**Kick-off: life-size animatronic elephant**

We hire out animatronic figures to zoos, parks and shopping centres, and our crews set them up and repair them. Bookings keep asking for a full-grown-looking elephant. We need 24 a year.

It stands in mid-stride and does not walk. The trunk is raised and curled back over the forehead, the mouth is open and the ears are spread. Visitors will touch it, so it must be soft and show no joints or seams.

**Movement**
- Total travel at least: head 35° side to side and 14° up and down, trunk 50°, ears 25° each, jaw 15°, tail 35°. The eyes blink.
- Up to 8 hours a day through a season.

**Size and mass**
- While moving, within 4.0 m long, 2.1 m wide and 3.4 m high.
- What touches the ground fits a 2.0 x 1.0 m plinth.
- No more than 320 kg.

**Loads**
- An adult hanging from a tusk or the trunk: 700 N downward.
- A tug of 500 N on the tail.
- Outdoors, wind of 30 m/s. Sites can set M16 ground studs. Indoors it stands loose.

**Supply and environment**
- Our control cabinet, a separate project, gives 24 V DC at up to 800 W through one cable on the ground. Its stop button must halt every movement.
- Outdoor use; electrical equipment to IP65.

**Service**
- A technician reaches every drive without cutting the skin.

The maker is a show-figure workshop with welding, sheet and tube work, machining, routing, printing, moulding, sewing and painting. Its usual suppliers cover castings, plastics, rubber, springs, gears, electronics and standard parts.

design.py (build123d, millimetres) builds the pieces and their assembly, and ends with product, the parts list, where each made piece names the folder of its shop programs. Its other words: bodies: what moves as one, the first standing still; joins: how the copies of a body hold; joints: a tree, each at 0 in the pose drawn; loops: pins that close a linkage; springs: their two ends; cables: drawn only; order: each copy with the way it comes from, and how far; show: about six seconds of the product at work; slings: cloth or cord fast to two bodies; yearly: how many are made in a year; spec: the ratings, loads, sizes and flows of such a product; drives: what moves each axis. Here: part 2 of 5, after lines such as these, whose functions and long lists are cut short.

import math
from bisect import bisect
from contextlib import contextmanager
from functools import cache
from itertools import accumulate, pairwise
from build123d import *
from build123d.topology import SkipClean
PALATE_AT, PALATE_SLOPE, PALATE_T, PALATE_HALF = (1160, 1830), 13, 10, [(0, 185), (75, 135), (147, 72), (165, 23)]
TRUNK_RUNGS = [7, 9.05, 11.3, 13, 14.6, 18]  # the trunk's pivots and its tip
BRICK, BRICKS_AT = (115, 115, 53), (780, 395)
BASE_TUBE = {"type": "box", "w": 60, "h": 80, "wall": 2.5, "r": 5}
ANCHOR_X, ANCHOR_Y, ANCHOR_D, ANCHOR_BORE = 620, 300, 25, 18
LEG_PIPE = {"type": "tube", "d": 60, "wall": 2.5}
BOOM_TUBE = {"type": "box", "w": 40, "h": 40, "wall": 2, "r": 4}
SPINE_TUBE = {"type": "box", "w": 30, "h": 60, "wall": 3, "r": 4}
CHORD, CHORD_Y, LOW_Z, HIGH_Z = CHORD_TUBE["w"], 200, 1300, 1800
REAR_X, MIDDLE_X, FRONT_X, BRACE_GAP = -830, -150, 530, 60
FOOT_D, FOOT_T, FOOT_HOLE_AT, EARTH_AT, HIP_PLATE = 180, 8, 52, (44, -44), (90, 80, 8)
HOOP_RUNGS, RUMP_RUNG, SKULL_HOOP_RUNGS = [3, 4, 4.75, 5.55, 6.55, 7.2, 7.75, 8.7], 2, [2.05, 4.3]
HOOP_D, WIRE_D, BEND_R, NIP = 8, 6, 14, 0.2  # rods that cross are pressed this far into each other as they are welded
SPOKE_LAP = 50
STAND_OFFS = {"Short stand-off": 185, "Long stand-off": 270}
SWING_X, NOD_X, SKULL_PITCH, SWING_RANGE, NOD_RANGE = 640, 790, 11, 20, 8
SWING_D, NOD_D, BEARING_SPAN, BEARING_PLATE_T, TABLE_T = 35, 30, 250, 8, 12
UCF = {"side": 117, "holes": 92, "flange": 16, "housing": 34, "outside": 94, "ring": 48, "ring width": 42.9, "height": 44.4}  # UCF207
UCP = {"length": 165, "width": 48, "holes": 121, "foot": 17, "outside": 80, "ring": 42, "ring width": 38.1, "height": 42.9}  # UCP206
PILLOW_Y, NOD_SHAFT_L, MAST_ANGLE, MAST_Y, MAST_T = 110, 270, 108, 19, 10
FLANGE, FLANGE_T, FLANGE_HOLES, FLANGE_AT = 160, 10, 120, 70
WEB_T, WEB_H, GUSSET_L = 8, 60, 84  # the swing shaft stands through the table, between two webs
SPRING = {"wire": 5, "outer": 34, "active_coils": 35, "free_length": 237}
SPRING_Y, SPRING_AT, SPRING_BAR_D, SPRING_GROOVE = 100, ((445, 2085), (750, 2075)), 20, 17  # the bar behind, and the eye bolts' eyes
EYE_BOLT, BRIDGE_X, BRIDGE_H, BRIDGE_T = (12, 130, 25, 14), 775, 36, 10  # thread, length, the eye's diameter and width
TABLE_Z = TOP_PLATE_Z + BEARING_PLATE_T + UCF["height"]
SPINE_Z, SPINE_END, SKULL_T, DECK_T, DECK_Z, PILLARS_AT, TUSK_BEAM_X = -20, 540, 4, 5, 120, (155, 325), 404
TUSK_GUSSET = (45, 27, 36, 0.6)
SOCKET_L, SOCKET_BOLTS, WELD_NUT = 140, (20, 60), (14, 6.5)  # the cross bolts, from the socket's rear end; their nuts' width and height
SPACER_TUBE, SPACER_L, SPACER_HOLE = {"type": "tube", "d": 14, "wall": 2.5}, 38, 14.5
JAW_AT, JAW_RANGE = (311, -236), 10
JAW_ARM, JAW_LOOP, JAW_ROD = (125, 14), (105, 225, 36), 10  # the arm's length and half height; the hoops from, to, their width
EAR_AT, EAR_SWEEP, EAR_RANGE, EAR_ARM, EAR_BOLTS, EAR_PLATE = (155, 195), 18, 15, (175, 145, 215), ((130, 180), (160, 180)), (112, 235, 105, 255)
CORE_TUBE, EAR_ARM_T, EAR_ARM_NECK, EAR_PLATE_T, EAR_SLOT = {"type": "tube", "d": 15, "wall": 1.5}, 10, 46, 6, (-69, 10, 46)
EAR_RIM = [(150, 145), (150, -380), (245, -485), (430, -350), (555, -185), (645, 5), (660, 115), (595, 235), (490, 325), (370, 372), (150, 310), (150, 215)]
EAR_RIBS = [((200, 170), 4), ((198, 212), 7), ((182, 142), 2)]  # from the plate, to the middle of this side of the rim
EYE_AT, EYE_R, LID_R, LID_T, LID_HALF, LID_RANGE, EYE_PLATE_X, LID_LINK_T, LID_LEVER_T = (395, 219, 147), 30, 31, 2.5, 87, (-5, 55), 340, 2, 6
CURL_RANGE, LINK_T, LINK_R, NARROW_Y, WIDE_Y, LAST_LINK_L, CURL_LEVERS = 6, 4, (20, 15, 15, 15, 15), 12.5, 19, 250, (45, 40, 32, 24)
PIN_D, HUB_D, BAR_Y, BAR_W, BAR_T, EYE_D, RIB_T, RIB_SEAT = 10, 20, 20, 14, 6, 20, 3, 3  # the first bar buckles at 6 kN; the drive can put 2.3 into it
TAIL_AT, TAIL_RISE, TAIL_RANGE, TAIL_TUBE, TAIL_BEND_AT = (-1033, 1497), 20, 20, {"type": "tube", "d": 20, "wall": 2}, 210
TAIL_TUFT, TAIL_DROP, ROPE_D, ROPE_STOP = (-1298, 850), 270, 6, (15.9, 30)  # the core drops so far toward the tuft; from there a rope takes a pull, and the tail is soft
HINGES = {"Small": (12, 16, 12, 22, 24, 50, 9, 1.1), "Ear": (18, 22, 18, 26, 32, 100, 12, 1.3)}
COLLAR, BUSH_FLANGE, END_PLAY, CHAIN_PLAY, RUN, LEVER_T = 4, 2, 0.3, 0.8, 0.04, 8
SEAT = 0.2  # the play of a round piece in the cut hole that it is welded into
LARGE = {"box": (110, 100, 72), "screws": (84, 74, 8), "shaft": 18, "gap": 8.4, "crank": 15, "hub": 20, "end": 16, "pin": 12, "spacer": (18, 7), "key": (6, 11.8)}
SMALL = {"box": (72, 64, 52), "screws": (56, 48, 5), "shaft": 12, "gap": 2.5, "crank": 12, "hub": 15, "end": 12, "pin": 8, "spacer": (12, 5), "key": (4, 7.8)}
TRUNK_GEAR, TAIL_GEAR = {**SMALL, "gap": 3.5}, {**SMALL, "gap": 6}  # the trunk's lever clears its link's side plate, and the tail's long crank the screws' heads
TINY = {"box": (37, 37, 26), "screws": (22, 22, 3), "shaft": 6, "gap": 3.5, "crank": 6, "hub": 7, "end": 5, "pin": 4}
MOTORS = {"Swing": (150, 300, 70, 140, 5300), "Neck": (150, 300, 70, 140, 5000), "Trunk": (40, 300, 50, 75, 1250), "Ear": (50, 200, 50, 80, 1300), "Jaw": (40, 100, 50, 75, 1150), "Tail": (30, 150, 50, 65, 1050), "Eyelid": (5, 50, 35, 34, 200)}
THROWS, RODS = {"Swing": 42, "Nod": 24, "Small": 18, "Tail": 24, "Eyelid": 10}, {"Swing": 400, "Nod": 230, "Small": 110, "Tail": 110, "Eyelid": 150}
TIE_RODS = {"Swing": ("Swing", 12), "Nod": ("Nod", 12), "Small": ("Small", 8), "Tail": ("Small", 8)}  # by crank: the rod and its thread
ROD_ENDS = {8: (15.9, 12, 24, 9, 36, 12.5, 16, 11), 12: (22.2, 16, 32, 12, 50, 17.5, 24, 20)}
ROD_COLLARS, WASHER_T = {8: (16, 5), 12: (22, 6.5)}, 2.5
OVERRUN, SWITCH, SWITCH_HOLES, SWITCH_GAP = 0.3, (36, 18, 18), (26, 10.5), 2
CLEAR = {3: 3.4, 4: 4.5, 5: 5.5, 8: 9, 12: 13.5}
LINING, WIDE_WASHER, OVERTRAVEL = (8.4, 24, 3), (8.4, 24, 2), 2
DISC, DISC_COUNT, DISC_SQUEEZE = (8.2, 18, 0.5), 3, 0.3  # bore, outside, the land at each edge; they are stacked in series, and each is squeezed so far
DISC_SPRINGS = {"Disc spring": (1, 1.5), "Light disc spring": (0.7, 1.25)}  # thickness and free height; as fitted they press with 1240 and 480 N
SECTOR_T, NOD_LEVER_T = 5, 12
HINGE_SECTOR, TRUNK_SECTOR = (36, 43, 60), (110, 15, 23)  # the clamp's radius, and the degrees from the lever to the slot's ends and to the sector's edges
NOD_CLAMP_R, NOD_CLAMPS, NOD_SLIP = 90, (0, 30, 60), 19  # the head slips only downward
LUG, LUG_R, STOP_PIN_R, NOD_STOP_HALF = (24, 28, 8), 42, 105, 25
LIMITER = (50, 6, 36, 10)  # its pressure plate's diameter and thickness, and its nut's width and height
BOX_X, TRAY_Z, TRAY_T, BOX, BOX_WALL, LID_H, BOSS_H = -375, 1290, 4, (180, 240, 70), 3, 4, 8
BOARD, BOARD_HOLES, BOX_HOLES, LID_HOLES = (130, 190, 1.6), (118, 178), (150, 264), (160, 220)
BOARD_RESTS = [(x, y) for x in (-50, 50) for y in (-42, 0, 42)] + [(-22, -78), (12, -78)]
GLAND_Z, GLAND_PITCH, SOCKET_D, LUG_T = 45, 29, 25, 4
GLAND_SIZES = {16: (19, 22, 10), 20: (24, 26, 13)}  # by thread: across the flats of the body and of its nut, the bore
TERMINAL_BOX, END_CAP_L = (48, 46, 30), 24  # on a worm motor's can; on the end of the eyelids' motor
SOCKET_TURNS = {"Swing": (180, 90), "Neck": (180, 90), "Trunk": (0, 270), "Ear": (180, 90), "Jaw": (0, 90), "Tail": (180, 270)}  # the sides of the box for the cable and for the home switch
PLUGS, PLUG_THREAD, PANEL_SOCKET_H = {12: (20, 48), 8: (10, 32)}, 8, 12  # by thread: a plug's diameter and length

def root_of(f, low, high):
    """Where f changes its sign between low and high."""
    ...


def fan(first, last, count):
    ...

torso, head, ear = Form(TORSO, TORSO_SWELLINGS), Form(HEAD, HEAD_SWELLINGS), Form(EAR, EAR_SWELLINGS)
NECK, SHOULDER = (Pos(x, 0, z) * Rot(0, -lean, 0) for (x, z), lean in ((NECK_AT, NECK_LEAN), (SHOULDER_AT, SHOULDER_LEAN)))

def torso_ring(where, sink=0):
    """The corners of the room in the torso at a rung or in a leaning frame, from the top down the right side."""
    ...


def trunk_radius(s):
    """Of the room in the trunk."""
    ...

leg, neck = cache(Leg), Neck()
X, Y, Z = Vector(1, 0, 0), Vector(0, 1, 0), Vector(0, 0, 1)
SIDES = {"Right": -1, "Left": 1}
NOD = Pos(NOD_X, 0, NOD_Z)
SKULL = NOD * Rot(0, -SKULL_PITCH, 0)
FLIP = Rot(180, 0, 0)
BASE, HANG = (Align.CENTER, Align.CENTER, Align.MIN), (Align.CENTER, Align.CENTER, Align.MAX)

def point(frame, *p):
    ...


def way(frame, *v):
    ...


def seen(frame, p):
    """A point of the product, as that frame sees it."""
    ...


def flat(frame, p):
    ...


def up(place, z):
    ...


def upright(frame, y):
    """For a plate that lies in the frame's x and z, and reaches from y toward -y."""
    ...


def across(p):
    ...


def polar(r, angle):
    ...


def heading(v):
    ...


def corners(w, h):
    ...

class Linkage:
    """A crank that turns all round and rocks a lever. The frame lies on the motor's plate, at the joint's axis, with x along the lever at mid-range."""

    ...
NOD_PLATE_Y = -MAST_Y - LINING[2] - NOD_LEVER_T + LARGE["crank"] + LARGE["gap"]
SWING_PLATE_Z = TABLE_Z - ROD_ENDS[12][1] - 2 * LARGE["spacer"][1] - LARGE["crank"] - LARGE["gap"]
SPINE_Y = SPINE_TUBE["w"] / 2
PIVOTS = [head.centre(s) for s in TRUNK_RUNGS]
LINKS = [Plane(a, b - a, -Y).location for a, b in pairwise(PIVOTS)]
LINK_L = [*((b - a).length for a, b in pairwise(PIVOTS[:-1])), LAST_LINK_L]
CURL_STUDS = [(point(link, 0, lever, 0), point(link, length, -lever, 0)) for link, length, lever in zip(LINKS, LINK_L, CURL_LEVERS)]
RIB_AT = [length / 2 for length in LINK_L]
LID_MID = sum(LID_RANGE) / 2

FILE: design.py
LID_PLANE = SKULL * Plane((EYE_PLATE_X, -EYE_AT[1], EYE_AT[2]), Z, X).location
TAIL_PLANE = Pos(TAIL_AT[0], 0, TAIL_AT[1]) * Rot(0, TAIL_RISE - 90, 0) * Rot(0, 0, 180)
DRIVES = {
    "swing": Linkage(Pos(SWING_X, 0, SWING_PLATE_Z) * Rot(0, 0, 90), LARGE, "Swing", SWING_RANGE, 1, -1, 180),
    "nod": Linkage(upright(NOD, NOD_PLATE_Y) * Rot(0, 0, MAST_ANGLE), LARGE, "Nod", NOD_RANGE, 1, -1, 180 - MAST_ANGLE),
    "jaw": Linkage(upright(SKULL * Pos(JAW_AT[0], 0, JAW_AT[1]), SPINE_Y) * Rot(0, 0, 180), SMALL, "Small", JAW_RANGE, -1, -1, 0),
    "trunk": Linkage(upright(Pos(PIVOTS[0]) * Rot(0, -SKULL_PITCH, 0), SPINE_Y) * Rot(0, 0, 180), TRUNK_GEAR, "Small", CURL_RANGE, -1, 1, 0),
    **{f"{name.lower()} ear": Linkage(SKULL * Pos(EAR_AT[0], s * EAR_AT[1], DECK_Z) * Rot(0, 0, -90 * s), SMALL, "Small", EAR_RANGE, s, 1, 0) for name, s in SIDES.items()},
    "eyelid": Linkage(LID_PLANE, TINY, "Eyelid", LID_RANGE[1] - LID_MID, -1, 1, 34, -LID_MID),
    "tail": Linkage(TAIL_PLANE, TAIL_GEAR, "Tail", TAIL_RANGE, 1, -1, 180)}
swing, nod, jaw, trunk, eyelid, tail = (DRIVES[n] for n in ("swing", "nod", "jaw", "trunk", "eyelid", "tail"))
NOD_CLAMP_PLACES = [nod.frame * Pos(polar(NOD_CLAMP_R, a) + Z * (nod.top - NOD_LEVER_T - LINING[2])) for a in NOD_CLAMPS]
STOP_PINS = [trunk.frame * Rot(0, 0, s * (TRUNK_SECTOR[2] + CURL_RANGE + OVERTRAVEL)) * Pos(STOP_PIN_R, s * PIN_D / 2, SPINE_Y) for s in SIDES.values()]
LID_LINK_Z = eyelid.top + 0.25
LID_LEVER_Z = LID_LINK_Z + LID_LINK_T + 0.25
LIDS = [SKULL * Plane((EYE_AT[0], s * EYE_AT[1], EYE_AT[2]), Z, X).location * Rot(0, 0, s * LID_MID) for s in SIDES.values()]
LID_PINS = [flat(LID_PLANE, point(lid, s * eyelid.lever, 0, 0)) for lid, s in zip(LIDS, SIDES.values())]
SPRING_ENDS = [Vector(x, 0, z) for x, z in SPRING_AT]
HOOK_REACH, HOOK_SEAT = (SPRING_GROOVE + SPRING["wire"]) / 2, 1.2  # how far a hook reaches past the middle of the bar, and stops short of the middle of the eye
SPRING_L = (SPRING_ENDS[1] - SPRING_ENDS[0]).length + HOOK_REACH - HOOK_SEAT
JAW_LEVEL = Pos(jaw.frame.position.X, SPINE_Y - jaw.top + LEVER_T / 2, jaw.frame.position.Z)
TAIL_SEAT = TAIL_PLANE * Pos(0.04 - (HINGES["Ear"][4] + TAIL_TUBE["d"]) / 2, 0, tail.top + LINING[2] + SECTOR_T + 2)
TAIL_KNEE, TUFT = point(TAIL_SEAT, 0, 0, TAIL_BEND_AT), Vector(TAIL_TUFT[0], 0, TAIL_TUFT[1])
TAIL_LINE = [TAIL_SEAT.position, TAIL_KNEE, TAIL_KNEE + (TUFT - TAIL_KNEE).normalized() * TAIL_DROP]
ROPE_PLACE = up(Plane(TAIL_LINE[-1], Y, TUFT - TAIL_KNEE).location, -0.8 * ROPE_STOP[1])
ROPE_L = round((TUFT - ROPE_PLACE.position).length, -1)
PALATE = Pos(PALATE_AT[0], 0, PALATE_AT[1]) * Rot(0, -PALATE_SLOPE, 0)
ARM_MIDDLE = sum(EAR_ARM[1:]) / 2
BOX_PLACE = Pos(BOX_X, 0, TRAY_Z) * FLIP
GLANDS = [*(BOX_PLACE * Pos(BOX[0] / 2, k * GLAND_PITCH, GLAND_Z) * Rot(0, 90, 0) for k in range(-3, 4)),
          *(BOX_PLACE * Pos(-BOX[0] / 2, k * GLAND_PITCH, GLAND_Z) * Rot(0, -90, 0) for k in (-2, 2))]
GLAND_THREADS = [16] * 8 + [20]

SAWN, BENT = {}, {}


def bar(name, section, a, b, wide=Y, start=None, end=None):
    """Lists a sawn length from a to b, whose ends are cut square to the directions start and end, and gives its place."""
    a, b = Vector(a), Vector(b)
    along = (b - a).normalized()
    frame = Plane(a, wide - along * wide.dot(along), along).location
    slant = lambda n: [round(math.degrees(math.atan(-n.dot(way(frame, v)) / n.dot(along))), 2) for v in (X, Y)]
    SAWN.setdefault(name, (section, round((b - a).length, 2), slant(start or along), slant(end or along)))
    return frame


def bent(name, d, points, frame=None, radius=BEND_R, wall=0):
    """Lists a rod or tube that is bent at these points, and gives its place."""
    frame = frame or Pos(points[0])
    kinks = [b for a, b, c in zip(points, points[1:], points[2:]) if (b - a).get_angle(c - b) > 0.2]
    BENT.setdefault(name, (d, wall, radius, [seen(frame, p) for p in (points[0], *kinks, points[-1])]))
    return frame


def ear_rib(k):
    """Its two ends in the ear's plane, and the normal of the rim's side that it meets."""
    start, edge = EAR_RIBS[k]
    start, a, b = Vector(start), Vector(EAR_RIM[edge]), Vector(EAR_RIM[edge + 1])
    along, square = ((a + b) / 2 - start).normalized(), Z.cross(b - a).normalized()
    return start, start + along * (((a - start).dot(square) + CORE_TUBE["d"] / 2 - 0.04) / along.dot(square)), square


def half_hoop(ring, whole_way=True):
    """From the top of a ring down its right side."""
    ends = [Vector(p.X, 0, p.Z) for p in (ring[0], ring[-1])]
    return [ends[0], *ring, *ends[1:] * whole_way]


def width_at(line, level):
    """The point at which a half hoop passes that plane."""
    for a, b in pairwise(line):
        over, under = seen(level, a).Z, seen(level, b).Z
        if over > 0 >= under:
            return a + (b - a) * (over / (over - under))


HOOP_SINK = WIRE_D + HOOP_D / 2 - 0.5
HOOP_PLACES = {"Rump hoop": RUMP_RUNG, **{f"Torso hoop {k}": s for k, s in enumerate(HOOP_RUNGS, 1)}, "Shoulder hoop": SHOULDER, "Neck hoop": NECK}
TORSO_HOOPS = {name: half_hoop(torso_ring(where, HOOP_SINK)) for name, where in HOOP_PLACES.items()}


def stringer(side, first):
    """It lies on the middle of the same side of each hoop, and is bent just beyond it."""
    sides = [((h[side] + h[side + 1]) / 2, h[side] - h[side + 1]) for h in list(TORSO_HOOPS.values())[first:]]
    lift = (HOOP_D + WIRE_D) / 2 - NIP

    def touch(seat, edge, start):
        p = seat
        for _ in range(5):
            p = seat + ((p - start) * math.copysign(1, p.X - start.X)).cross(edge).normalized() * lift
        return p

    start = sides[0][0]
    for _ in range(4):
        second = touch(*sides[1], start)
        start = touch(*sides[0], second)
    line = [start + (start - second).normalized() * 15]
    for seat, edge in sides[1:]:
        p = touch(seat, edge, line[-1])
        line.append(p + (p - line[-1]).normalized() * 15)
    return line


def leg_hoop(name, s, post):
    """A hoop with a spoke at each end. Both are bent up along the post, which closes it."""
    ring = [p if "right" in name else across(p) for p in leg(name).ring(s, HOOP_D / 2 - 0.5)]
    foot, along = post.position, way(post, Z)
    spoke = lambda p: (p - foot) - along * (p - foot).dot(along)
    ring = max((ring[k:] + ring[:k] for k in range(len(ring))), key=lambda r: min(spoke(r[0]).length, spoke(r[-1]).length))
    first, last = (p - spoke(p).normalized() * (spoke(p).length - (LEG_PIPE["d"] + HOOP_D) / 2 + 0.04) for p in (ring[0], ring[-1]))
    return [first + along * SPOKE_LAP, first, *ring, last, last + along * SPOKE_LAP]


def hoop_stay(hoop, piece, ahead):
    """Its two ends. It runs along the outside of a right upright to the inside of that hoop: forward to its lower half, or back to its upper."""
    y = -CHORD_Y - (CHORD + HOOP_D) / 2
    a, b = next((a, b) for a, b in pairwise(TORSO_HOOPS[hoop]) if ahead * (a.Y - y) < 0 <= ahead * (b.Y - y))
    start = a + X.cross(b - a).normalized() * (HOOP_D - NIP)
    end = start + (b - a) * ((y - start.Y) / (b.Y - a.Y)) + X * ahead * HOOP_D
    return end - X * ahead * STAND_OFFS[piece], end


# ---------------------------------------------------------------- sawn lengths and bent rods
def sawn(name):
    section, length, start, end = SAWN[name]
    cut = lambda z, angles: Plane((0, 0, z), z_dir=(*(-math.tan(math.radians(a)) for a in angles), 1))
    with BuildPart() as part:
        with BuildSketch(Plane.XY.offset(-100)):
            if section["type"] == "box":
                RectangleRounded(section["w"], section["h"], section["r"])
                RectangleRounded(section["w"] - 2 * section["wall"], section["h"] - 2 * section["wall"], section["r"] - section["wall"], mode=Mode.SUBTRACT)
            else:
                Circle(section["d"] / 2)
                if "wall" in section:
                    Circle(section["d"] / 2 - section["wall"], mode=Mode.SUBTRACT)
        extrude(amount=length + 200)
        split(bisect_by=cut(0, start), keep=Keep.TOP)
        split(bisect_by=cut(length, end), keep=Keep.BOTTOM)
    return part.part


def rod_path(points, radius):
    edges, here = [], points[0]
    for a, b, c in zip(points, points[1:], points[2:]):
        back, on = (a - b).normalized(), (c - b).normalized()
        half = math.radians(back.get_angle(on)) / 2
        start, end = b + back * radius / math.tan(half), b + on * radius / math.tan(half)
        edges += [Edge.make_line(here, start), Edge.make_tangent_arc(start, -back, end)]
        here = end
    return Wire([*edges, Edge.make_line(here, points[-1])])


def bent_rod(name):
    d, wall, radius, points = BENT[name]
    with BuildPart() as part:
        with BuildSketch(Plane(points[0], z_dir=points[1] - points[0])):
            Circle(d / 2)
            if wall:
                Circle(d / 2 - wall, mode=Mode.SUBTRACT)
        sweep(path=rod_path(points, radius))
    return part.part


def anchor_stations(name):
    """Along a right rail or an end of the base."""
    return [SAWN[name][1] / 2 + z for z in ((-ANCHOR_X, ANCHOR_X) if name == "Base rail" else (-ANCHOR_Y,))]


def cross_drilled(name, d, stations, upper=None):
    """The holes in the upper wall may be wider."""
    with BuildPart() as part:
        add(sawn(name))
        with Locations(*(Pos(0, 0, z) * Rot(-90, 0, 0) for z in stations)):
            Hole(d / 2)
            if upper:
                Cylinder(upper / 2, SAWN[name][0]["h"], align=BASE, mode=Mode.SUBTRACT)
    return part.part


def make_base_rail():
    return cross_drilled("Base rail", ANCHOR_D, anchor_stations("Base rail"))


def make_left_base_rail():
    return sawn("Left base rail")


def make_base_end():
    return cross_drilled("Base end", ANCHOR_D, anchor_stations("Base end"))


def make_base_cross_member():
    return sawn("Base cross member")


def make_right_fore_post():
    return sawn("Right fore post")


def make_right_hind_post():
    return sawn("Right hind post")


def make_left_hind_post():
    return sawn("Left hind post")


def make_toe_support():
    return sawn("Toe support")


def make_pastern_pipe():
    return sawn("Pastern pipe")


def make_left_fore_post():
    return sawn("Left fore post")


def make_chord():
    return sawn("Chord")


def make_cross_beam():
    return sawn("Cross beam")


def make_cross_pipe():
    return sawn("Cross pipe")


def make_upright():
    return sawn("Upright")


def make_upright_pipe():
    return sawn("Upright pipe")


def make_brace():
    return sawn("Brace")


def make_cable_post():
    return sawn("Cable post")


def make_tail_boom():
    return sawn("Tail boom")


def make_short_stand_off():
    return sawn("Short stand-off")


def make_long_stand_off():
    return sawn("Long stand-off")


def make_skull_spine():
    return sawn("Skull spine")


def make_tusk_beam():
    return sawn("Tusk beam")


def make_tusk_socket():
    return cross_drilled("Tusk socket", CLEAR[8], SOCKET_BOLTS, SPACER_HOLE)


def make_tusk_core():
    return cross_drilled("Tusk core", CLEAR[8], SOCKET_BOLTS, SPACER_HOLE)


def make_tusk_spacer():
    return sawn("Tusk spacer")


def make_beam_pillar():
    return sawn("Beam pillar")


def make_deck_pillar():
    return sawn("Deck pillar")


def make_ear_beam():
    return sawn("Ear beam")


def make_ear_rib_1():
    return sawn("Ear rib 1")


def make_ear_rib_2():
    return sawn("Ear rib 2")


def make_ear_rib_3():
    return sawn("Ear rib 3")


def make_right_fore_low_hoop():
    return bent_rod("Right fore low hoop")


def make_right_fore_high_hoop():
    return bent_rod("Right fore high hoop")


def make_right_hind_low_hoop():
    return bent_rod("Right hind low hoop")


def make_right_hind_high_hoop():
    return bent_rod("Right hind high hoop")


def make_left_hind_low_hoop():
    return bent_rod("Left hind low hoop")


def make_left_hind_high_hoop():
    return bent_rod("Left hind high hoop")


def make_left_fore_low_hoop():
    return bent_rod("Left fore low hoop")


def make_left_fore_high_hoop():
    return bent_rod("Left fore high hoop")


def make_torso_hoop_1():
    return bent_rod("Torso hoop 1")


def make_torso_hoop_2():
    return bent_rod("Torso hoop 2")


def make_torso_hoop_3():
    return bent_rod("Torso hoop 3")


def make_torso_hoop_4():
    return bent_rod("Torso hoop 4")


def make_torso_hoop_5():
    return bent_rod("Torso hoop 5")


def make_torso_hoop_6():
    return bent_rod("Torso hoop 6")


def make_torso_hoop_7():
    return bent_rod("Torso hoop 7")


def make_torso_hoop_8():
    return bent_rod("Torso hoop 8")


def make_rump_hoop():
    return bent_rod("Rump hoop")


def make_shoulder_hoop():
    return bent_rod("Shoulder hoop")


def make_neck_hoop():
    return bent_rod("Neck hoop")


def make_rim_stay():
    return bent_rod("Rim stay")


def make_right_spine_stringer():
    return bent_rod("Right spine stringer")


def make_left_spine_stringer():
    return bent_rod("Left spine stringer")


def make_right_back_stringer():
    return bent_rod("Right back stringer")


def make_left_back_stringer():
    return bent_rod("Left back stringer")


def make_right_flank_stringer():
    return bent_rod("Right flank stringer")


def make_left_flank_stringer():
    return bent_rod("Left flank stringer")


def make_right_rib_stringer():
    return bent_rod("Right rib stringer")


def make_left_rib_stringer():
    return bent_rod("Left rib stringer")


def make_right_belly_stringer():
    return bent_rod("Right belly stringer")


def make_left_belly_stringer():
    return bent_rod("Left belly stringer")


def make_tail_core():
    return bent_rod("Tail core")


def make_skull_hoop_1():
    return bent_rod("Skull hoop 1")


def make_skull_hoop_2():
    return bent_rod("Skull hoop 2")


def make_skull_hoop_3():
    return bent_rod("Skull hoop 3")


def make_jaw_hoop():
    return bent_rod("Jaw hoop")


def make_ear_rim():
    return bent_rod("Ear rim")


# ---------------------------------------------------------------- plates
def rounded(points, radius):
    with BuildSketch() as sketch:
        add(Face(Wire.make_polygon(points if Face(Wire.make_polygon(points)).normal_at().Z > 0 else points[::-1])))
        fillet(sketch.vertices(), radius)
    return sketch.sketch


def arm(a, ra, b, rb):
    """Two rounds and their tangents."""
    a, b = Vector(a), Vector(b)
    along, spread = heading(b - a), math.degrees(math.acos((ra - rb) / (b - a).length))
    with BuildSketch() as sketch:
        with BuildLine():
            first = ThreePointArc(a + polar(ra, along + spread), a - polar(ra, along), a + polar(ra, along - spread))
            second = ThreePointArc(b + polar(rb, along - spread), b + polar(rb, along), b + polar(rb, along + spread))
            Line(first @ 1, second @ 0)
            Line(second @ 1, first @ 0)
        make_face()
    return sketch.sketch


def plate(thickness, outline, holes=(), windows=()):
    """A laser-cut plate: the sketches of its outline, round holes (x, y, diameter) and the sketches of its windows."""
    with BuildPart() as part:
        with BuildSketch():
            for sketch in outline:
                add(sketch)
            for sketch in windows:
                add(sketch, mode=Mode.SUBTRACT)
            for x, y, d in holes:
                with Locations((x, y)):
                    Circle(d / 2, mode=Mode.SUBTRACT)
        extrude(amount=thickness)
    return part.part


def panel(x0, x1, y0, y1, radius=6):
    return rounded([(x0, y0), (x1, y0), (x1, y1), (x0, y1)], radius)


def disc(d):
    return Face(Wire.make_circle(d / 2))


def both_ways(points):
    return [*points, *((x, -y) for x, y in reversed(points))]


def quadrant(r, first, last):
    """The fan between two angles, with its outer corners rounded."""
    with BuildSketch() as sketch:
        with BuildLine():
            rim = CenterArc((0, 0), r, first, last - first)
            Polyline(rim @ 1, (0, 0), rim @ 0)
        make_face()
        fillet(sketch.vertices().sort_by_distance((0, 0))[1:], 2)
    return sketch.sketch


def clamp_slot(r, first, last):
    with BuildSketch() as sketch:
        SlotArc(Edge.make_three_point_arc(*(polar(r, a) for a in fan(first, last, 2))), LINING[0])
    return sketch.sketch


SWING_PLATE = Pos(swing.motor.position.X, 0, SWING_PLATE_Z - BEARING_PLATE_T)
TABLE = Pos(SWING_X, 0, TABLE_Z)
NOD_PLATE = upright(Pos(SWING_X, 0, TABLE_Z + TABLE_T), NOD_PLATE_Y + WEB_T)
MAST = upright(SKULL, MAST_Y)
BRIDGE = Pos(BRIDGE_X, 0, SPRING_ENDS[1].Z) * Rot(0, 90, 0)

LEFT_CHEEK, RIGHT_CHEEK = upright(SKULL, WIDE_Y), upright(SKULL, -SPINE_Y)
DECK = SKULL * Pos(0, 0, DECK_Z - DECK_T)
EYE_PLATE = SKULL * Plane((EYE_PLATE_X - SKULL_T, 0, 0), Y, X).location
TAIL_PLATE = TAIL_PLANE * Pos(0, 0, -DECK_T)


def make_foot_plate():
    return plate(FOOT_T, [disc(FOOT_D)], [(FOOT_HOLE_AT, 0, SOCKET_D), (*EARTH_AT, 5)])


def make_hip_plate():
    length, width, thickness = HIP_PLATE
    return plate(thickness, [rounded(corners(length, width), 8)])


def make_bearing_plate():
    """Open to the front, so that the yoke comes out with its bearings."""
    half, slot = UCF["side"] / 2 + 5, SWING_D / 2 + 5
    return plate(BEARING_PLATE_T, [panel(FRONT_X - SWING_X - 12, half, -half, half, 10)], [(x, y, CLEAR[12]) for x, y in corners(UCF["holes"], UCF["holes"])], [arm((0, 0), slot, (half, 0), slot)])


def make_swing_motor_plate():
    end = CHORD_Y - CHORD / 2
    return plate(BEARING_PLATE_T, [rounded([(-55, 60), (-55, end), (55, end), (55, 60), (30, 0), (20, -end), (-20, -end), (-30, 0)], 4)], swing.holes(SWING_PLATE))


def make_box_tray():
    half = CHORD_Y - CHORD / 2
    return plate(TRAY_T, [panel(-88, 88, -half, half, 2)], [(x, y, 4) for x, y in corners(*BOX_HOLES)], [panel(-62, 62, -150, 150, 20)])


def make_tail_plate():
    outline = [(-26, -54), (26, -54), (104, 70), (104, 150), (-14, 150), (-26, 54)]
    return plate(DECK_T, [rounded(outline, 8)], [(0, 0, HINGES["Ear"][0] + SEAT), *tail.holes(TAIL_PLATE)])


def make_yoke_table():
    """The head flange comes down on the tongue between its prongs when the nod's lever slips."""
    x, outer, inner = NOD_X - SWING_X, PILLOW_Y + UCP["width"] / 2, PILLOW_Y - UCP["width"] / 2
    front, lean = x + UCP["length"] / 2, math.radians(SKULL_PITCH - NOD_RANGE - OVERTRAVEL)
    stop = x + FLANGE_AT / math.cos(lean) + UCP["height"] * math.tan(lean)
    left = [(-180, 12), (-60, 25), (-22, 80), (-22, outer + 6), (front, outer + 6), (front, inner), (110, inner), (85, NOD_STOP_HALF), (stop, NOD_STOP_HALF)]
    right = [(stop, -NOD_STOP_HALF), (85, -NOD_STOP_HALF), (110, -inner), (front, -inner), (front, -outer), (55, -outer), (-50, -40), (-180, -28)]
    holes = [(0, 0, SWING_D + SEAT), (*flat(TABLE, swing.pin), LARGE["pin"]), *((x + u, v, CLEAR[12]) for u, v in corners(UCP["holes"], 2 * PILLOW_Y))]
    return plate(TABLE_T, [rounded(left + right, 8)], holes)


def make_nod_motor_plate():
    shaft = -math.sqrt((SWING_D / 2) ** 2 - (NOD_PLATE_Y + WEB_T) ** 2)
    outline = [(-172, 0), (shaft, 0), (shaft, WEB_H), (-62, 130), (-62, 184), (-180, 216), (-216, 216), (-216, 174), (-180, 140)]
    return plate(WEB_T, [rounded(outline, 5)], [(*flat(NOD_PLATE, SPRING_ENDS[0]), SPRING_BAR_D + SEAT), *nod.holes(NOD_PLATE)])


def make_yoke_gusset():
    shaft = SWING_D / 2 - 0.01
    return plate(WEB_T, [rounded([(shaft, 0), (GUSSET_L, 0), (GUSSET_L, 12), (shaft + 12, WEB_H), (shaft, WEB_H)], 4)])


def make_mast():
    seat = [flat(MAST, BRIDGE.position + Z * s * (BRIDGE_H / 2 + 9)) for s in (-1, 1)]
    back = [tuple(polar(NOD_CLAMP_R + 18, MAST_ANGLE - SKULL_PITCH + a))[:2] for a in (NOD_CLAMPS[1], NOD_CLAMPS[2] + 9)]
    outline = [(FLANGE_AT, -38), (FLANGE_AT, 60), *seat, (seat[1][0] - 22, seat[1][1]), *back, (-30, -26)]
    return plate(MAST_T, [rounded(outline, 5)], [(0, 0, NOD_D + SEAT), *((*flat(MAST, p.position), 8) for p in NOD_CLAMP_PLACES), (-28, 46, 40), (26, 48, 40)])


def make_nod_lever():
    slots = [clamp_slot(NOD_CLAMP_R, a - NOD_SLIP, a) for a in NOD_CLAMPS]
    outline = [quadrant(NOD_CLAMP_R + 16, NOD_CLAMPS[0] - NOD_SLIP - 9, NOD_CLAMPS[-1] + 9), arm((0, 0), NOD_D / 2 + 10, (nod.lever, 0), LARGE["end"]),
               arm(polar(NOD_CLAMP_R - 5, 22), 20, (nod.lever - 10, 0), LARGE["end"] - 2)]
    return plate(NOD_LEVER_T, outline, [(0, 0, NOD_D + SEAT), (nod.lever, 0, LARGE["pin"]), (*tuple(polar(55, 40))[:2], 34), (55, -3, 30)], slots)


def make_spring_bridge():
    return plate(BRIDGE_T, [rounded(corners(BRIDGE_H, 2 * SPRING_Y + BRIDGE_H), 8)], [(0, s * SPRING_Y, CLEAR[EYE_BOLT[0]]) for s in SIDES.values()])


def make_head_flange():
    return plate(FLANGE_T, [rounded(corners(FLANGE, FLANGE), 20)], [(x, y, CLEAR[12]) for x, y in corners(FLANGE_HOLES, FLANGE_HOLES)])


def make_jaw_plate():
    x, z = JAW_AT
    return plate(SKULL_T, [rounded([(170, -20), (170, -168), (x - 60, -168), (x - 20, z - 20), (x + 20, z - 20), (x + 20, -20)], 10)], [(x, z, HINGES["Small"][0] + SEAT), *jaw.holes(LEFT_CHEEK)])


def make_tusk_gusset():
    (top, foot, depth, play), x, under = TUSK_GUSSET, TUSK_BEAM_X, SPINE_Z - SPINE_TUBE["h"] / 2
    outline = [(x - top, SPINE_Z), (x - top, under), (x - foot, under - depth), (x + foot, under - depth), (x + top, under), (x + top, SPINE_Z)]
    half = (BOOM_TUBE["w"] + play) / 2
    return plate(SKULL_T, [rounded(outline, 4)], windows=[panel(x - half, x + half, under - 2 * depth, under, 3)])


def make_left_nose_plate():
    (x, z), low, high = (flat(LEFT_CHEEK, p) for p in (PIVOTS[0], *(pin.position for pin in STOP_PINS[::-1])))
    outline = [(470, -40), (low[0] + 4, low[1] - 18), (x + 20, z - 22), (x + 20, z + 20), (622, 122), (505, 122), (470, 10)]
    return plate(SKULL_T, [rounded(outline, 12)], [*((*p, PIN_D) for p in ((x, z), low, high)), *trunk.holes(LEFT_CHEEK), (610, -16, 64)])


def make_right_nose_plate():
    (x, z), stud, pin, low, high = (flat(RIGHT_CHEEK, p) for p in (PIVOTS[0], CURL_STUDS[0][0], trunk.pin, *(pin.position for pin in STOP_PINS[::-1])))
    notch = [(pin[0] + 24, 14), (pin[0] + 17, pin[1] - 33), (pin[0] - 15, pin[1] - 33), (pin[0] - 22, 10)]  # for the rod
    outline = [(470, -48), (560, -110), (low[0] + 6, -110), (x + 20, z - 22), (x + 20, stud[1] + 14), (high[0] - 8, high[1] + 18), *notch, (470, 6)]
    clamp = [flat(RIGHT_CHEEK, point(trunk.frame, polar(TRUNK_SECTOR[0], s * CURL_RANGE))) for s in SIDES.values()]
    return plate(SKULL_T, [rounded(outline, 12)], [*((*p, PIN_D) for p in ((x, z), low, high)), (*stud, PIN_D + SEAT)], [arm(clamp[0], 15, clamp[1], 15)])


def make_ear_deck():
    x, y = EAR_AT
    outline = both_ways([(x - 26, y - 55), (x - 52, y - 22), (x - 52, y + 20), (x + 52, y + 20), (x + 70, 166), (305, 166), (EYE_PLATE_X + 10, 118)])
    holes = [hole for name, s in SIDES.items() for hole in ((x, s * y, HINGES["Ear"][0] + SEAT), *DRIVES[f"{name.lower()} ear"].holes(DECK))]
    return plate(DECK_T, [rounded(outline, 10)], holes, [panel(185, 290, -42, 42, 15)])


def make_eye_plate():
    _, y, z = EYE_AT
    outline = [(-110, DECK_Z), (10, DECK_Z), (10, z - 12), (y + 7, z - 6), (y + 7, z + 6), (-10, z + 12), (-20, z + 56), (-50, z + 56), (-92, z + 38), (-110, z + 12), (-y - 7, z + 6), (-y - 7, z - 6), (-110, z - 12)]
    return plate(SKULL_T, [rounded(outline, 3)], [(-y, z, TINY["pin"]), (y, z, TINY["pin"]), *eyelid.holes(EYE_PLATE)])


def lever(drive, barrel, *more, clamp=0, windows=()):
    holes = [(0, 0, barrel + SEAT), *((x, 0, SMALL["pin"]) for x in (drive.lever, clamp) if x)]
    return plate(LEVER_T, [arm((0, 0), barrel / 2 + 7, (drive.lever, 0), SMALL["end"]), *more], holes, windows)


def make_jaw_lever():
    return lever(jaw, HINGES["Small"][4], arm((0, 0), JAW_ARM[1], polar(JAW_ARM[0], 180 - SKULL_PITCH), JAW_ARM[1]))


def make_trunk_lever():
    """It is forked, and goes onto its hub between the link's side plates."""
    return lever(trunk, HUB_D, clamp=TRUNK_SECTOR[0], windows=[Rectangle(HUB_D, HUB_D + SEAT, align=(Align.MAX, Align.CENTER))])


def make_ear_lever():
    return lever(DRIVES["left ear"], HINGES["Ear"][4], clamp=HINGE_SECTOR[0])


def make_tail_lever():
    return lever(tail, HINGES["Ear"][4], clamp=HINGE_SECTOR[0])


def make_hinge_sector():
    (r, slot, edge), barrel = HINGE_SECTOR, HINGES["Ear"][4]
    return plate(SECTOR_T, [quadrant(r + LINING[1] / 2, -edge, edge), disc(barrel + 14)], [(0, 0, barrel + SEAT)], [clamp_slot(r, -slot, slot)])


def make_trunk_sector():
    """Its tongue is welded along the inside of the link's right plate."""
    r, slot, edge = TRUNK_SECTOR
    waist = Face(Wire.make_polygon(both_ways([(0, -LINK_R[0]), tuple(polar(STOP_PIN_R - 20, -edge))[:2]])))
    tongue = arm((0, 0), LINK_R[0] + 1, flat(trunk.frame, point(LINKS[0], 50, 0, 0)), LINK_R[0] - 5)
    return plate(SECTOR_T, [quadrant(r + LINING[1] / 2, -edge, edge), waist, tongue], [(0, 0, HUB_D + SEAT), (72, 0, 30)], [clamp_slot(r, -slot, slot)])


def make_stop_lug():
    length, height, thickness = LUG
    return plate(thickness, [panel(-length / 2, length / 2, 0, height, 1.5)])


def make_ear_arm():
    (length, low, high), root, waist = EAR_ARM, HINGES["Ear"][4] / 2, EAR_ARM_NECK
    return plate(EAR_ARM_T, [rounded([(root, low), (waist, low), (length, low + 15), (length, high - 15), (waist, high), (root, high)], 5)], [(x, z, 8) for x, z in EAR_BOLTS])


def make_ear_plate():
    """The tubes' ends are welded into its slots."""
    tubes = [EAR_RIM[:2], EAR_RIM[:-3:-1], *(ear_rib(k)[:2] for k in range(len(EAR_RIBS)))]
    half = CORE_TUBE["d"] / 2 + 0.02
    slots = [Pos(Vector(a)) * Rot(0, 0, heading(Vector(b) - Vector(a))) * Face(Wire.make_polygon([(0, -half), (80, -half), (80, half), (0, half)])) for a, b in tubes]
    return plate(EAR_PLATE_T, [panel(*EAR_PLATE)], [(x, z, CLEAR[8]) for x, z in EAR_BOLTS], slots)


def link_studs(k):
    """The end of the coupling bar behind this link, and the start of the bar ahead."""
    behind = [((0, 0), flat(LINKS[k], CURL_STUDS[k - 1][1]))] if k > 0 else []
    return behind + ([((LINK_L[k], 0), flat(LINKS[k], CURL_STUDS[k + 1][0]))] if k < 3 else [])


def link_plate(k):
    outline = [arm((0, 0), LINK_R[k], (LINK_L[k], 0), LINK_R[k]), *(arm(pivot, LINK_R[k] - 1, stud, EYE_D / 2) for pivot, stud in link_studs(k))]
    pivots = [(x, 0, PIN_D if k % 2 else HUB_D + SEAT) for x in (0, LINK_L[k])]
    return plate(LINK_T, outline, pivots + [(*stud, PIN_D + SEAT) for _, stud in link_studs(k)])


def rib_centre(k):
    """Where the middle of the trunk passes this link's rib: the rung, and the height over the link."""
    s = root_of(lambda s: seen(LINKS[k], head.centre(s)).X - RIB_AT[k], *TRUNK_RUNGS[k:k + 2])
    return s, seen(LINKS[k], head.centre(s)).Y


def rib_radius(k):
    return round(trunk_radius(rib_centre(k)[0])) + RIB_SEAT


def trunk_rib(k):
    """A disc whose slot goes over both side plates, and lets the coupling bar through."""
    rise, r, half = rib_centre(k)[1], rib_radius(k), WIDE_Y if k % 2 else NARROW_Y
    slot = panel(-half - 2, r + 10, -rise - LINK_R[k] - SEAT / 2, -rise + LINK_R[k] + SEAT / 2, 1.5)
    lightening = [(*tuple(polar(0.62 * r, a))[:2], round(0.42 * r)) for a in ((-40, -90, -140) if r > 60 else ())]
    return plate(RIB_T, [disc(2 * r)], lightening, [slot])


def coupling_bar(k):
    length = (CURL_STUDS[k][1] - CURL_STUDS[k][0]).length
    eyes = [Pos(x, 0) * disc(EYE_D) for x in (0, length)]
    return plate(BAR_T, [arm((0, 0), BAR_W / 2, (length, 0), BAR_W / 2), *eyes], [(x, 0, PIN_D + 2) for x in (0, length)])


def make_trunk_plate_1():
    return link_plate(0)


def make_trunk_plate_2():
    return link_plate(1)


def make_trunk_plate_3():
    return link_plate(2)


def make_trunk_plate_4():
    return link_plate(3)


def make_trunk_plate_5():
    return link_plate(4)


def make_trunk_rib_1():
    return trunk_rib(0)


def make_trunk_rib_2():
    return trunk_rib(1)


def make_trunk_rib_3():
    return trunk_rib(2)


def make_trunk_rib_4():
    return trunk_rib(3)


def make_trunk_rib_5():
    return trunk_rib(4)


def make_coupling_bar_1():
    return coupling_bar(0)


def make_coupling_bar_2():
    return coupling_bar(1)


def make_coupling_bar_3():
    return coupling_bar(2)


def make_coupling_bar_4():
    return coupling_bar(3)


def lid_link(length):
    return plate(LID_LINK_T, [arm((0, 0), 4.5, (length, 0), 4.5)], [(x, 0, TINY["pin"] + 0.2) for x in (0, length)])


def make_lid_drive_link():
    return lid_link(RODS["Eyelid"])


def make_lid_cross_link():
    return lid_link(math.dist(*LID_PINS))


def crank(size, kind):
    """A set screw from the tail holds it on the shaft; all but the eyelids' are keyed as well."""
    with BuildPart() as part:
        add(plate(size["crank"], [arm((0, 0), size["hub"], (THROWS[kind], 0), size["end"])], [(0, 0, size["shaft"]), (THROWS[kind], 0, size["pin"])]))
        with Locations(Pos(0, 0, size["crank"] / 2) * Rot(0, -90, 0)):
            Cylinder(set_screw_of(size)[0] / 2, size["hub"], align=BASE, mode=Mode.SUBTRACT)
        if "key" in size:
            Box(*size["key"][::-1], size["crank"], align=(Align.MIN, Align.CENTER, Align.MIN), mode=Mode.SUBTRACT)
    return part.part


def set_screw_of(size):
    return (3, 4) if size is TINY else (6, 10)


def make_swing_crank():
    return crank(LARGE, "Swing")


def make_nod_crank():
    return crank(LARGE, "Nod")


def make_small_crank():
    return crank(SMALL, "Small")


def make_tail_crank():
    return crank(TAIL_GEAR, "Tail")


def make_eyelid_crank():
    return crank(TINY, "Eyelid")


# ---------------------------------------------------------------- turned pieces
# Each is a list of steps (diameter, length) from z = 0 upward, a bore, and the chamfer at its ends.
def clip_end(d, groove, clip):
    return [(groove, clip + 0.05), (d, 2)]


def hinge_post(kind, plate_t):
    d, _, _, flange, _, length, groove, clip = HINGES[kind]
    return [(d, plate_t), (flange, COLLAR), (d - RUN, length + 2 * BUSH_FLANGE + END_PLAY), *clip_end(d - RUN, groove, clip)], 0, 0.5


def curl_stud(outer):
    return [(PIN_D, LINK_T), (BAR_W, BAR_Y - outer), (PIN_D - RUN, BAR_T + CHAIN_PLAY), *clip_end(PIN_D - RUN, 8, 1)], 0, 0.5


SWING_SHAFT_L = BEARING_SPAN + UCF["height"] + 4
TURNED = {
    "Anchor sleeve": ([(ANCHOR_D - SEAT, BASE_TUBE["h"])], ANCHOR_BORE, 0.5),
    "Swing shaft": ([(SWING_D - 0.02, SWING_SHAFT_L + TABLE_T + WEB_H)], 0, 1),
    "Nod shaft": ([(NOD_D - 0.02, NOD_SHAFT_L)], 0, 1),
    "Spring bar": ([(SPRING_BAR_D, 20), (SPRING_GROOVE, 6), (SPRING_BAR_D, 2 * SPRING_Y - 6), (SPRING_GROOVE, 6), (SPRING_BAR_D, 20)], 0, 1),
    "Small post": hinge_post("Small", SKULL_T),
    "Ear post": hinge_post("Ear", DECK_T),
    **{f"{kind} barrel": ([(barrel, length)], bush, 0.5) for kind, (_, bush, _, _, barrel, length, _, _) in HINGES.items()},
    "Trunk hub": ([(HUB_D, 2 * NARROW_Y)], PIN_D + 4, 0.5),
    "Trunk pin": ([(16, 2.5), (PIN_D - RUN, 2 * WIDE_Y + CHAIN_PLAY), *clip_end(PIN_D - RUN, 8, 1)], 0, 0.5),
    "Short stud": curl_stud(WIDE_Y),
    "Long stud": curl_stud(NARROW_Y),
    "Lid pin": ([(7, 1.5), (TINY["pin"] - 0.05, 8)], 0, 0.3)}


def turned(name):
    steps, bore, edge = TURNED[name]
    with BuildPart() as part:
        for (d, length), z in zip(steps, accumulate((length for _, length in steps), initial=0)):
            with Locations((0, 0, z)):
                Cylinder(d / 2, length, align=BASE)
        if bore:
            Hole(bore / 2)
        levels = part.edges().filter_by(GeomType.CIRCLE).group_by(Axis.Z)
        chamfer(levels[0] + levels[-1], edge)
    return part.part


def make_anchor_sleeve():
    return turned("Anchor sleeve")


def make_swing_shaft():
    return turned("Swing shaft")


def make_nod_shaft():
    return turned("Nod shaft")


def make_spring_bar():
    return turned("Spring bar")


def make_small_post():
    return turned("Small post")


def make_ear_post():
    return turned("Ear post")


def make_small_barrel():
    return turned("Small barrel")


def make_ear_barrel():
    return turned("Ear barrel")


def make_trunk_hub():
    return turned("Trunk hub")


def make_trunk_pin():
    return turned("Trunk pin")


def make_short_stud():
    return turned("Short stud")


def make_long_stud():
    return turned("Long stud")


def make_lid_pin():
    return turned("Lid pin")


def make_balance_spring():
    with BuildPart() as part:
        Cylinder(SPRING["outer"] / 2, SPRING_L, align=BASE)
        Hole(SPRING["outer"] / 2 - SPRING["wire"])
        for place, d in ((Pos(0, 0, HOOK_REACH) * Rot(90, 0, 0), SPRING_BAR_D), (Pos(0, 0, SPRING_L + HOOK_SEAT) * Rot(0, 90, 0), EYE_BOLT[2])):
            with Locations(place):
                Cylinder(d / 2 + 0.03, SPRING["outer"], mode=Mode.SUBTRACT)
    return part.part


# ---------------------------------------------------------------- eyes
def make_eyeball():
    with BuildPart() as part:
        Sphere(EYE_R)
        with Locations((0, 0, 2)):
            Cylinder(TINY["pin"] / 2 + 0.1, 2 * EYE_R, align=(Align.CENTER, Align.CENTER, Align.MAX), mode=Mode.SUBTRACT)
    return part.part


def make_eyelid():
    back = EYE_PLATE_X + LID_LEVER_Z - EYE_AT[0]
    with BuildPart() as part:
        with BuildSketch(Plane.XZ.rotated((0, 0, -LID_HALF))):
            Circle(LID_R + LID_T)
            split(bisect_by=Plane.YZ)
        revolve(axis=Axis.Z, revolution_arc=2 * LID_HALF)
        with BuildSketch(Plane.XY.offset(back)):
            SlotCenterToCenter(2 * eyelid.lever, 10)
        extrude(amount=LID_LEVER_T)
        with Locations((0, 0, back)):
            Cylinder(5, -back - EYE_R + 2, align=BASE)
        Sphere(LID_R, mode=Mode.SUBTRACT)
        with Locations((0, 0, back)):
            Cylinder(TINY["pin"] / 2 + 0.1, -back, align=BASE, mode=Mode.SUBTRACT)
            with Locations((-eyelid.lever, 0), (eyelid.lever, 0)):
                Cylinder(TINY["pin"] / 2 + 0.05, LID_LEVER_T, align=BASE, mode=Mode.SUBTRACT)
    return part.part


def make_drive_board():
    with BuildPart() as part:
        with BuildSketch():
            RectangleRounded(*BOARD[:2], 3)
            with Locations(*corners(*BOARD_HOLES)):
                Circle(1.6, mode=Mode.SUBTRACT)
        extrude(amount=BOARD[2])
    return part.part


# ---------------------------------------------------------------- bought parts
HEXAGONS = {8: (13, 5.3), 12: (18, 7.5)}  # across flats, the height of a bolt's head
HEADS = {"ISO4762": {3: (5.5, 3), 4: (7, 4), 5: (8.5, 5)}, "ISO7045": {3: (5.6, 2.4)}}


def hex_bolt(d, length):
    with BuildPart() as part:
        with BuildSketch():
            RegularPolygon(HEXAGONS[d][0] / 2, 6, major_radius=False)
        extrude(amount=HEXAGONS[d][1])
        Cylinder(d / 2, length, align=HANG)
    return part.part


def screw(standard, d, length):
    with BuildPart() as part:
        Cylinder(HEADS[standard][d][0] / 2, HEADS[standard][d][1], align=BASE)
        Cylinder(d / 2, length, align=HANG)
    return part.part


def threaded(d, length):
    with BuildPart() as part:
        Cylinder(d / 2, length, align=HANG)
    return part.part


def nut(d, height, insert=0):
    with BuildPart() as part:
        with BuildSketch():
            RegularPolygon(HEXAGONS[d][0] / 2, 6, major_radius=False)
        extrude(amount=height)
        Cylinder(0.44 * HEXAGONS[d][0], height + insert, align=BASE)
        Hole(d / 2)
    return part.part


def ring(bore, outside, length, flange=0):
    """A washer, a clip or a bush; a flange lies under z = 0."""
    with BuildPart() as part:
        Cylinder(outside / 2, length, align=BASE)
        if flange:
            Cylinder(flange / 2, BUSH_FLANGE, align=HANG)
        Hole(bore / 2)
    return part.part


def e_clip(groove, outside, thickness):
    with BuildPart() as part:
        add(ring(groove, outside, thickness))
        Box(outside, 0.85 * groove, thickness, align=(Align.MIN, Align.CENTER, Align.MIN), mode=Mode.SUBTRACT)
    return part.part


def bush(bore, outside, length, flange=0):
    return ring(bore + 0.02, outside + 0.04, length, flange)


def make_brick():
    with BuildPart() as part:
        Box(*BRICK, align=BASE)
        chamfer(part.edges(), 3)
    return part.part


def make_tail_rope(play=0):
    with BuildPart() as part:
        Cylinder(ROPE_D / 2 + play, ROPE_L, align=BASE)
        with Locations(*((0, 0, z - play) for z in (0, ROPE_L - ROPE_STOP[1]))):
            Cylinder(ROPE_STOP[0] / 2 + play, ROPE_STOP[1] + 2 * play, align=BASE)
    return part.part


def make_eye_bolt():
    d, length, eye, width = EYE_BOLT
    with BuildPart() as part:
        Cylinder(d / 2, length, align=BASE)
        with Locations(Rot(90, 0, 0)):
            Cylinder(eye / 2, width)
            Cylinder(d / 2, width, mode=Mode.SUBTRACT)
    return part.part


def make_eye_dowel():
    with BuildPart() as part:
        Cylinder(TINY["pin"] / 2, 60, align=BASE)
    return part.part


def make_flange_bearing():
    with BuildPart() as part:
        with BuildSketch():
            RectangleRounded(UCF["side"], UCF["side"], 12)
            with Locations(*corners(UCF["holes"], UCF["holes"])):
                Circle(7, mode=Mode.SUBTRACT)
        extrude(amount=UCF["flange"])
        Cylinder(UCF["outside"] / 2, UCF["housing"], align=BASE)
        Hole(UCF["ring"] / 2 + 0.03)
    return part.part


def inner_ring(bore, outside, width):
    with BuildPart() as part:
        add(ring(bore, outside, width))
        with Locations(Pos(0, 0, width - 5) * Rot(0, 90, 0)):
            Cylinder(3, outside, align=BASE, mode=Mode.SUBTRACT)
    return part.part


def make_flange_bearing_ring():
    return inner_ring(SWING_D, UCF["ring"], UCF["ring width"])


def make_pillow_block():
    """Its bore lies along z, and its foot toward -y."""
    with BuildPart() as part:
        with Locations((0, -UCP["height"], 0)):
            Box(UCP["length"], UCP["foot"], UCP["width"], align=(Align.CENTER, Align.MIN, Align.CENTER))
            Box(UCP["outside"], UCP["height"], 24, align=(Align.CENTER, Align.MIN, Align.CENTER))
        Cylinder(UCP["outside"] / 2, 24)
        Hole(UCP["ring"] / 2 + 0.03)
        with Locations(*(Pos(s * UCP["holes"] / 2, -UCP["height"], 0) * Rot(-90, 0, 0) for s in (-1, 1))):
            Cylinder(8.5, UCP["foot"], align=BASE, mode=Mode.SUBTRACT)
    return part.part


def make_pillow_block_ring():
    return inner_ring(NOD_D, UCP["ring"], UCP["ring width"])


def size_of(motor):
    return {"Swing": LARGE, "Neck": LARGE, "Eyelid": TINY}.get(motor, SMALL)


def motor_shape(motor):
    """The depth of its gearbox, the middle of the can's front face, and the middle of its terminal box."""
    size, (_, _, can, length, _) = size_of(motor), MOTORS[motor]
    if size is TINY:
        return size["box"][2], (0, 0, -size["box"][2]), (0, 0, -size["box"][2] - length - END_CAP_L / 2)
    depth = max(size["box"][2], can + 2)
    front = (size["box"][0] / 2, (size["box"][1] - can) / 2, -depth / 2)
    return depth, front, (front[0] + length - TERMINAL_BOX[0] / 2 - 2, front[1], 2 - (depth + can + TERMINAL_BOX[2]) / 2)


def motor_sockets(motor):
    """By thread, where the cable and the home switch plug into the terminal box."""
    box = Pos(motor_shape(motor)[2])
    if motor == "Eyelid":
        return {d: box * Pos(0, y, -END_CAP_L / 2) * FLIP for d, y in zip(PLUGS, (7, -11))}
    return {d: box * Pos(0, 0, -2) * Rot(0, 0, turn) * Pos(TERMINAL_BOX[turn % 180 > 0] / 2, 0, 0) * Rot(0, 90, 0) for d, turn in zip(PLUGS, SOCKET_TURNS[motor])}


def motor_case(motor):
    """Its mounting face lies on z = 0, with the shaft at the origin."""
    size, (_, _, can, length, _), (depth, front, terminals) = size_of(motor), MOTORS[motor], motor_shape(motor)
    with BuildPart() as part:
        if size is TINY:
            Cylinder(size["box"][0] / 2, depth, align=HANG)
            with Locations(front):
                Cylinder(can / 2, length, align=HANG)
            with Locations(terminals):
                Cylinder(size["box"][0] / 2, END_CAP_L)
        else:
            Box(*size["box"][:2], depth, align=HANG)
            fillet(part.edges().filter_by(Axis.Z), 6)
            with Locations(Pos(front) * Pos(-8, 0, 0) * Rot(0, 90, 0)):
                Cylinder(can / 2, length + 8, align=BASE)
            with Locations(terminals):
                Box(*TERMINAL_BOX)
        if motor == "Swing":
            with Locations((0, 0, -depth)):
                Cylinder(LIMITER[0] / 2, LIMITER[1], align=HANG)
            with BuildSketch(Plane.XY.offset(-depth - LIMITER[1])):
                RegularPolygon(LIMITER[2] / 2, 6, major_radius=False)
            extrude(amount=-LIMITER[3])
        for d, socket in motor_sockets(motor).items():
            with Locations(socket):
                Cylinder(d / 2, PLUG_THREAD + 3, align=BASE)
        Cylinder(size["shaft"] / 2 + 0.03, 20.2, align=HANG, mode=Mode.SUBTRACT)
        with Locations(*corners(*size["screws"][:2])):
            Cylinder(size["screws"][2] / 2, 2.4 * size["screws"][2], align=HANG, mode=Mode.SUBTRACT)
    return part.part


def motor_shaft(size, plate_t):
    """It ends just short of the crank's face; the smallest has a flat, the others their key."""
    reach, r = plate_t + size["gap"] + size["crank"] - 0.5, size["shaft"] / 2 - 0.01
    with BuildPart() as part:
        with Locations((0, 0, -20)):
            Cylinder(r, reach + 20, align=BASE)
        chamfer(part.edges().sort_by(Axis.Z)[-1], 0.5)
        with Locations((0, 0, reach)):
            if "key" in size:
                Box(size["key"][1] - 0.3, size["key"][0] - 0.02, size["crank"], align=(Align.MIN, Align.CENTER, Align.MAX))
            else:
                with Locations((-flat_of(size), 0, 0)):
                    Box(r, 2 * r, size["crank"] + 1, align=(Align.MAX, Align.CENTER, Align.MAX), mode=Mode.SUBTRACT)
    return part.part


def flat_of(size):
    """How far from the axis the set screw bears."""
    return size["shaft"] / 2 - (0.01 if "key" in size else size["shaft"] / 12)


def rod_end(d):
    ball, _, eye, width, length, shank, depth, _ = ROD_ENDS[d]
    with BuildPart() as part:
        Cylinder(eye / 2, width)
        with Locations(Pos(length, 0, 0) * Rot(0, 90, 0)):
            Cylinder(shank / 2, length - eye / 2 + 2, align=HANG)
            Cylinder(ROD_COLLARS[d][0] / 2, ROD_COLLARS[d][1], align=HANG)
            Cylinder(d / 2, depth, align=HANG, mode=Mode.SUBTRACT)
        Sphere(ball / 2 + 0.02, mode=Mode.SUBTRACT)
    return part.part


def rod_end_ball(d):
    ball, width = ROD_ENDS[d][:2]
    with BuildPart() as part:
        Sphere(ball / 2)
        Cylinder(ball, width, mode=Mode.INTERSECT)
        Hole(d / 2 + 0.02)
    return part.part


def tie_rod_length(kind):
    *_, length, _, _, filled = ROD_ENDS[TIE_RODS[kind][1]]
    return RODS[kind] - 2 * (length - filled)


def make_home_switch():
    with BuildPart() as part:
        Box(*SWITCH, align=(Align.MIN, Align.CENTER, Align.MIN))
        with Locations(*((SWITCH_HOLES[0], s * SWITCH_HOLES[1] / 2) for s in (-1, 1))):
            Hole(CLEAR[3] / 2)
    return part.part


def make_drive_box():
    with BuildPart() as part:
        with BuildSketch():
            RectangleRounded(*BOX[:2], 8)
        extrude(amount=BOX[2])
        offset(amount=-BOX_WALL, openings=part.faces().sort_by(Axis.Z)[-1])
        with Locations(*corners(*LID_HOLES)):
            Cylinder(8, BOX[2], align=BASE)
            with Locations((0, 0, BOX[2])):
                Hole(2, 14)
        with Locations(*((x, y, BOX_WALL + BOSS_H) for x, y in corners(*BOARD_HOLES))):
            Cylinder(4, BOSS_H, align=HANG)
            Cylinder(1.5, BOSS_H, align=HANG, mode=Mode.SUBTRACT)
        with Locations(*((x, y, BOX_WALL + BOSS_H) for x, y in BOARD_RESTS)):
            Cylinder(3, BOSS_H, align=HANG)
        with Locations(*corners(*BOX_HOLES)):
            Box(14, BOX_HOLES[1] - BOX[1] + 2, LUG_T, align=BASE)
            Cylinder(CLEAR[4] / 2, LUG_T, align=BASE, mode=Mode.SUBTRACT)
        for place, d in zip(GLANDS, GLAND_THREADS):
            with Locations(BOX_PLACE.inverse() * place):
                Cylinder(d / 2 + 0.15, BOX_WALL, align=HANG, mode=Mode.SUBTRACT)
    return part.part


def make_drive_box_lid():
    return plate(LID_H, [rounded(corners(*BOX[:2]), 8)], [(x, y, CLEAR[4]) for x, y in corners(*LID_HOLES)])


def cable_gland(d):
    flats, _, bore = GLAND_SIZES[d]
    with BuildPart() as part:
        with BuildSketch():
            RegularPolygon(flats / 2, 6, major_radius=False)
        extrude(amount=3.5)
        Cylinder(0.4 * flats, 7, align=BASE)
        with Locations((0, 0, 5.5)):
            Cylinder(flats / 2 + 1.1, 19.5, align=BASE)
        Cylinder(d / 2, 8, align=HANG)
        Hole(bore / 2)
    return part.part


def gland_nut(d):
    with BuildPart() as part:
        with BuildSketch():
            RegularPolygon(GLAND_SIZES[d][1] / 2, 6, major_radius=False)
            Circle(d / 2, mode=Mode.SUBTRACT)
        extrude(amount=5)
    return part.part


def plug(d, male=False):
    """Its ring screws onto a socket's thread, or into it."""
    outside, length = PLUGS[d]
    with BuildPart() as part:
        Cylinder(outside / 2, length, align=BASE)
        chamfer(part.edges().sort_by(Axis.Z)[-1], outside / 8)
        Cylinder(d / 2, PLUG_THREAD, align=HANG if male else BASE, mode=Mode.ADD if male else Mode.SUBTRACT)
    return part.part


def make_motor_plug():
    return plug(12)


def make_switch_plug():
    return plug(8)


def make_box_plug():
    return plug(12, male=True)


def make_panel_socket():
    with BuildPart() as part:
        with BuildSketch():
            RegularPolygon(GLAND_SIZES[16][0] / 2, 6, major_radius=False)
        extrude(amount=3.5)
        Cylinder(8, PANEL_SOCKET_H, align=BASE)
        Cylinder(8, 8, align=HANG)
        with Locations((0, 0, PANEL_SOCKET_H)):
            Hole(6, PLUG_THREAD + 1)
    return part.part


def make_earth_lug():
    with BuildPart() as part:
        add(ring(5.3, 10, 1))
        with Locations((3.5, 0, 0)):
            Box(6, 4, 1, align=(Align.MIN, Align.CENTER, Align.MIN))
        with Locations(Pos(8, 0, 2.6) * Rot(0, 90, 0)):
            Cylinder(2.6, 8, align=BASE)
    return part.part


def make_supply_socket():
    with BuildPart() as part:
        with BuildSketch():
            RegularPolygon(16, 6, major_radius=False)
        extrude(amount=5)
        Cylinder(14, 22, align=BASE)
        Cylinder(SOCKET_D / 2, 18, align=HANG)
        with Locations((0, 0, 22)):
            Hole(11, 14)
    return part.part


def make_tail_gearmotor():
    return motor_case("Tail")


def make_screw_m5x12_with_thread_lock():
    return screw("ISO4762", 5, 12)


def make_set_screw_m6x10_with_thread_lock():
    return threaded(6, 10)

def make_screw_m3x22_with_nylon_patch():
    return screw("ISO4762", 3, 22)


def make_small_tie_rod():
    return threaded(8, tie_rod_length("Small"))


def make_rod_end_m8():
    return rod_end(8)


def make_rod_end_ball_m8():
    return rod_end_ball(8)


def make_spacer_8():
    return ring(8.2, *SMALL["spacer"])


def make_bolt_m8x25_with_thread_lock():
    return hex_bolt(8, 25)


def make_bolt_m8x35_with_thread_lock():
    return hex_bolt(8, 35)


def make_bolt_m8x50_with_thread_lock():
    return hex_bolt(8, 50)


def make_weld_nut_m8():
    with BuildPart() as part:
        with BuildSketch():
            RegularPolygon(WELD_NUT[0] / 2, 6, major_radius=False)
            Circle(4, mode=Mode.SUBTRACT)
        extrude(amount=WELD_NUT[1])
    return part.part


def make_friction_lining():
    return ring(*LINING)


def make_wide_washer_m8():
    return ring(*WIDE_WASHER)


def disc_spring(name):
    """As it is fitted, with its outer edge on z = 0."""
    (bore, outside, land), (t, free) = DISC, DISC_SPRINGS[name]
    inner, outer, high = bore / 2, outside / 2, free - DISC_SQUEEZE
    with BuildPart() as part:
        with BuildSketch(Plane.XZ):
            Polygon((inner, high - t), (outer - land, 0), (outer, 0), (outer, t), (inner + land, high), (inner, high), align=None)
        revolve(axis=Axis.Z)
    return part.part
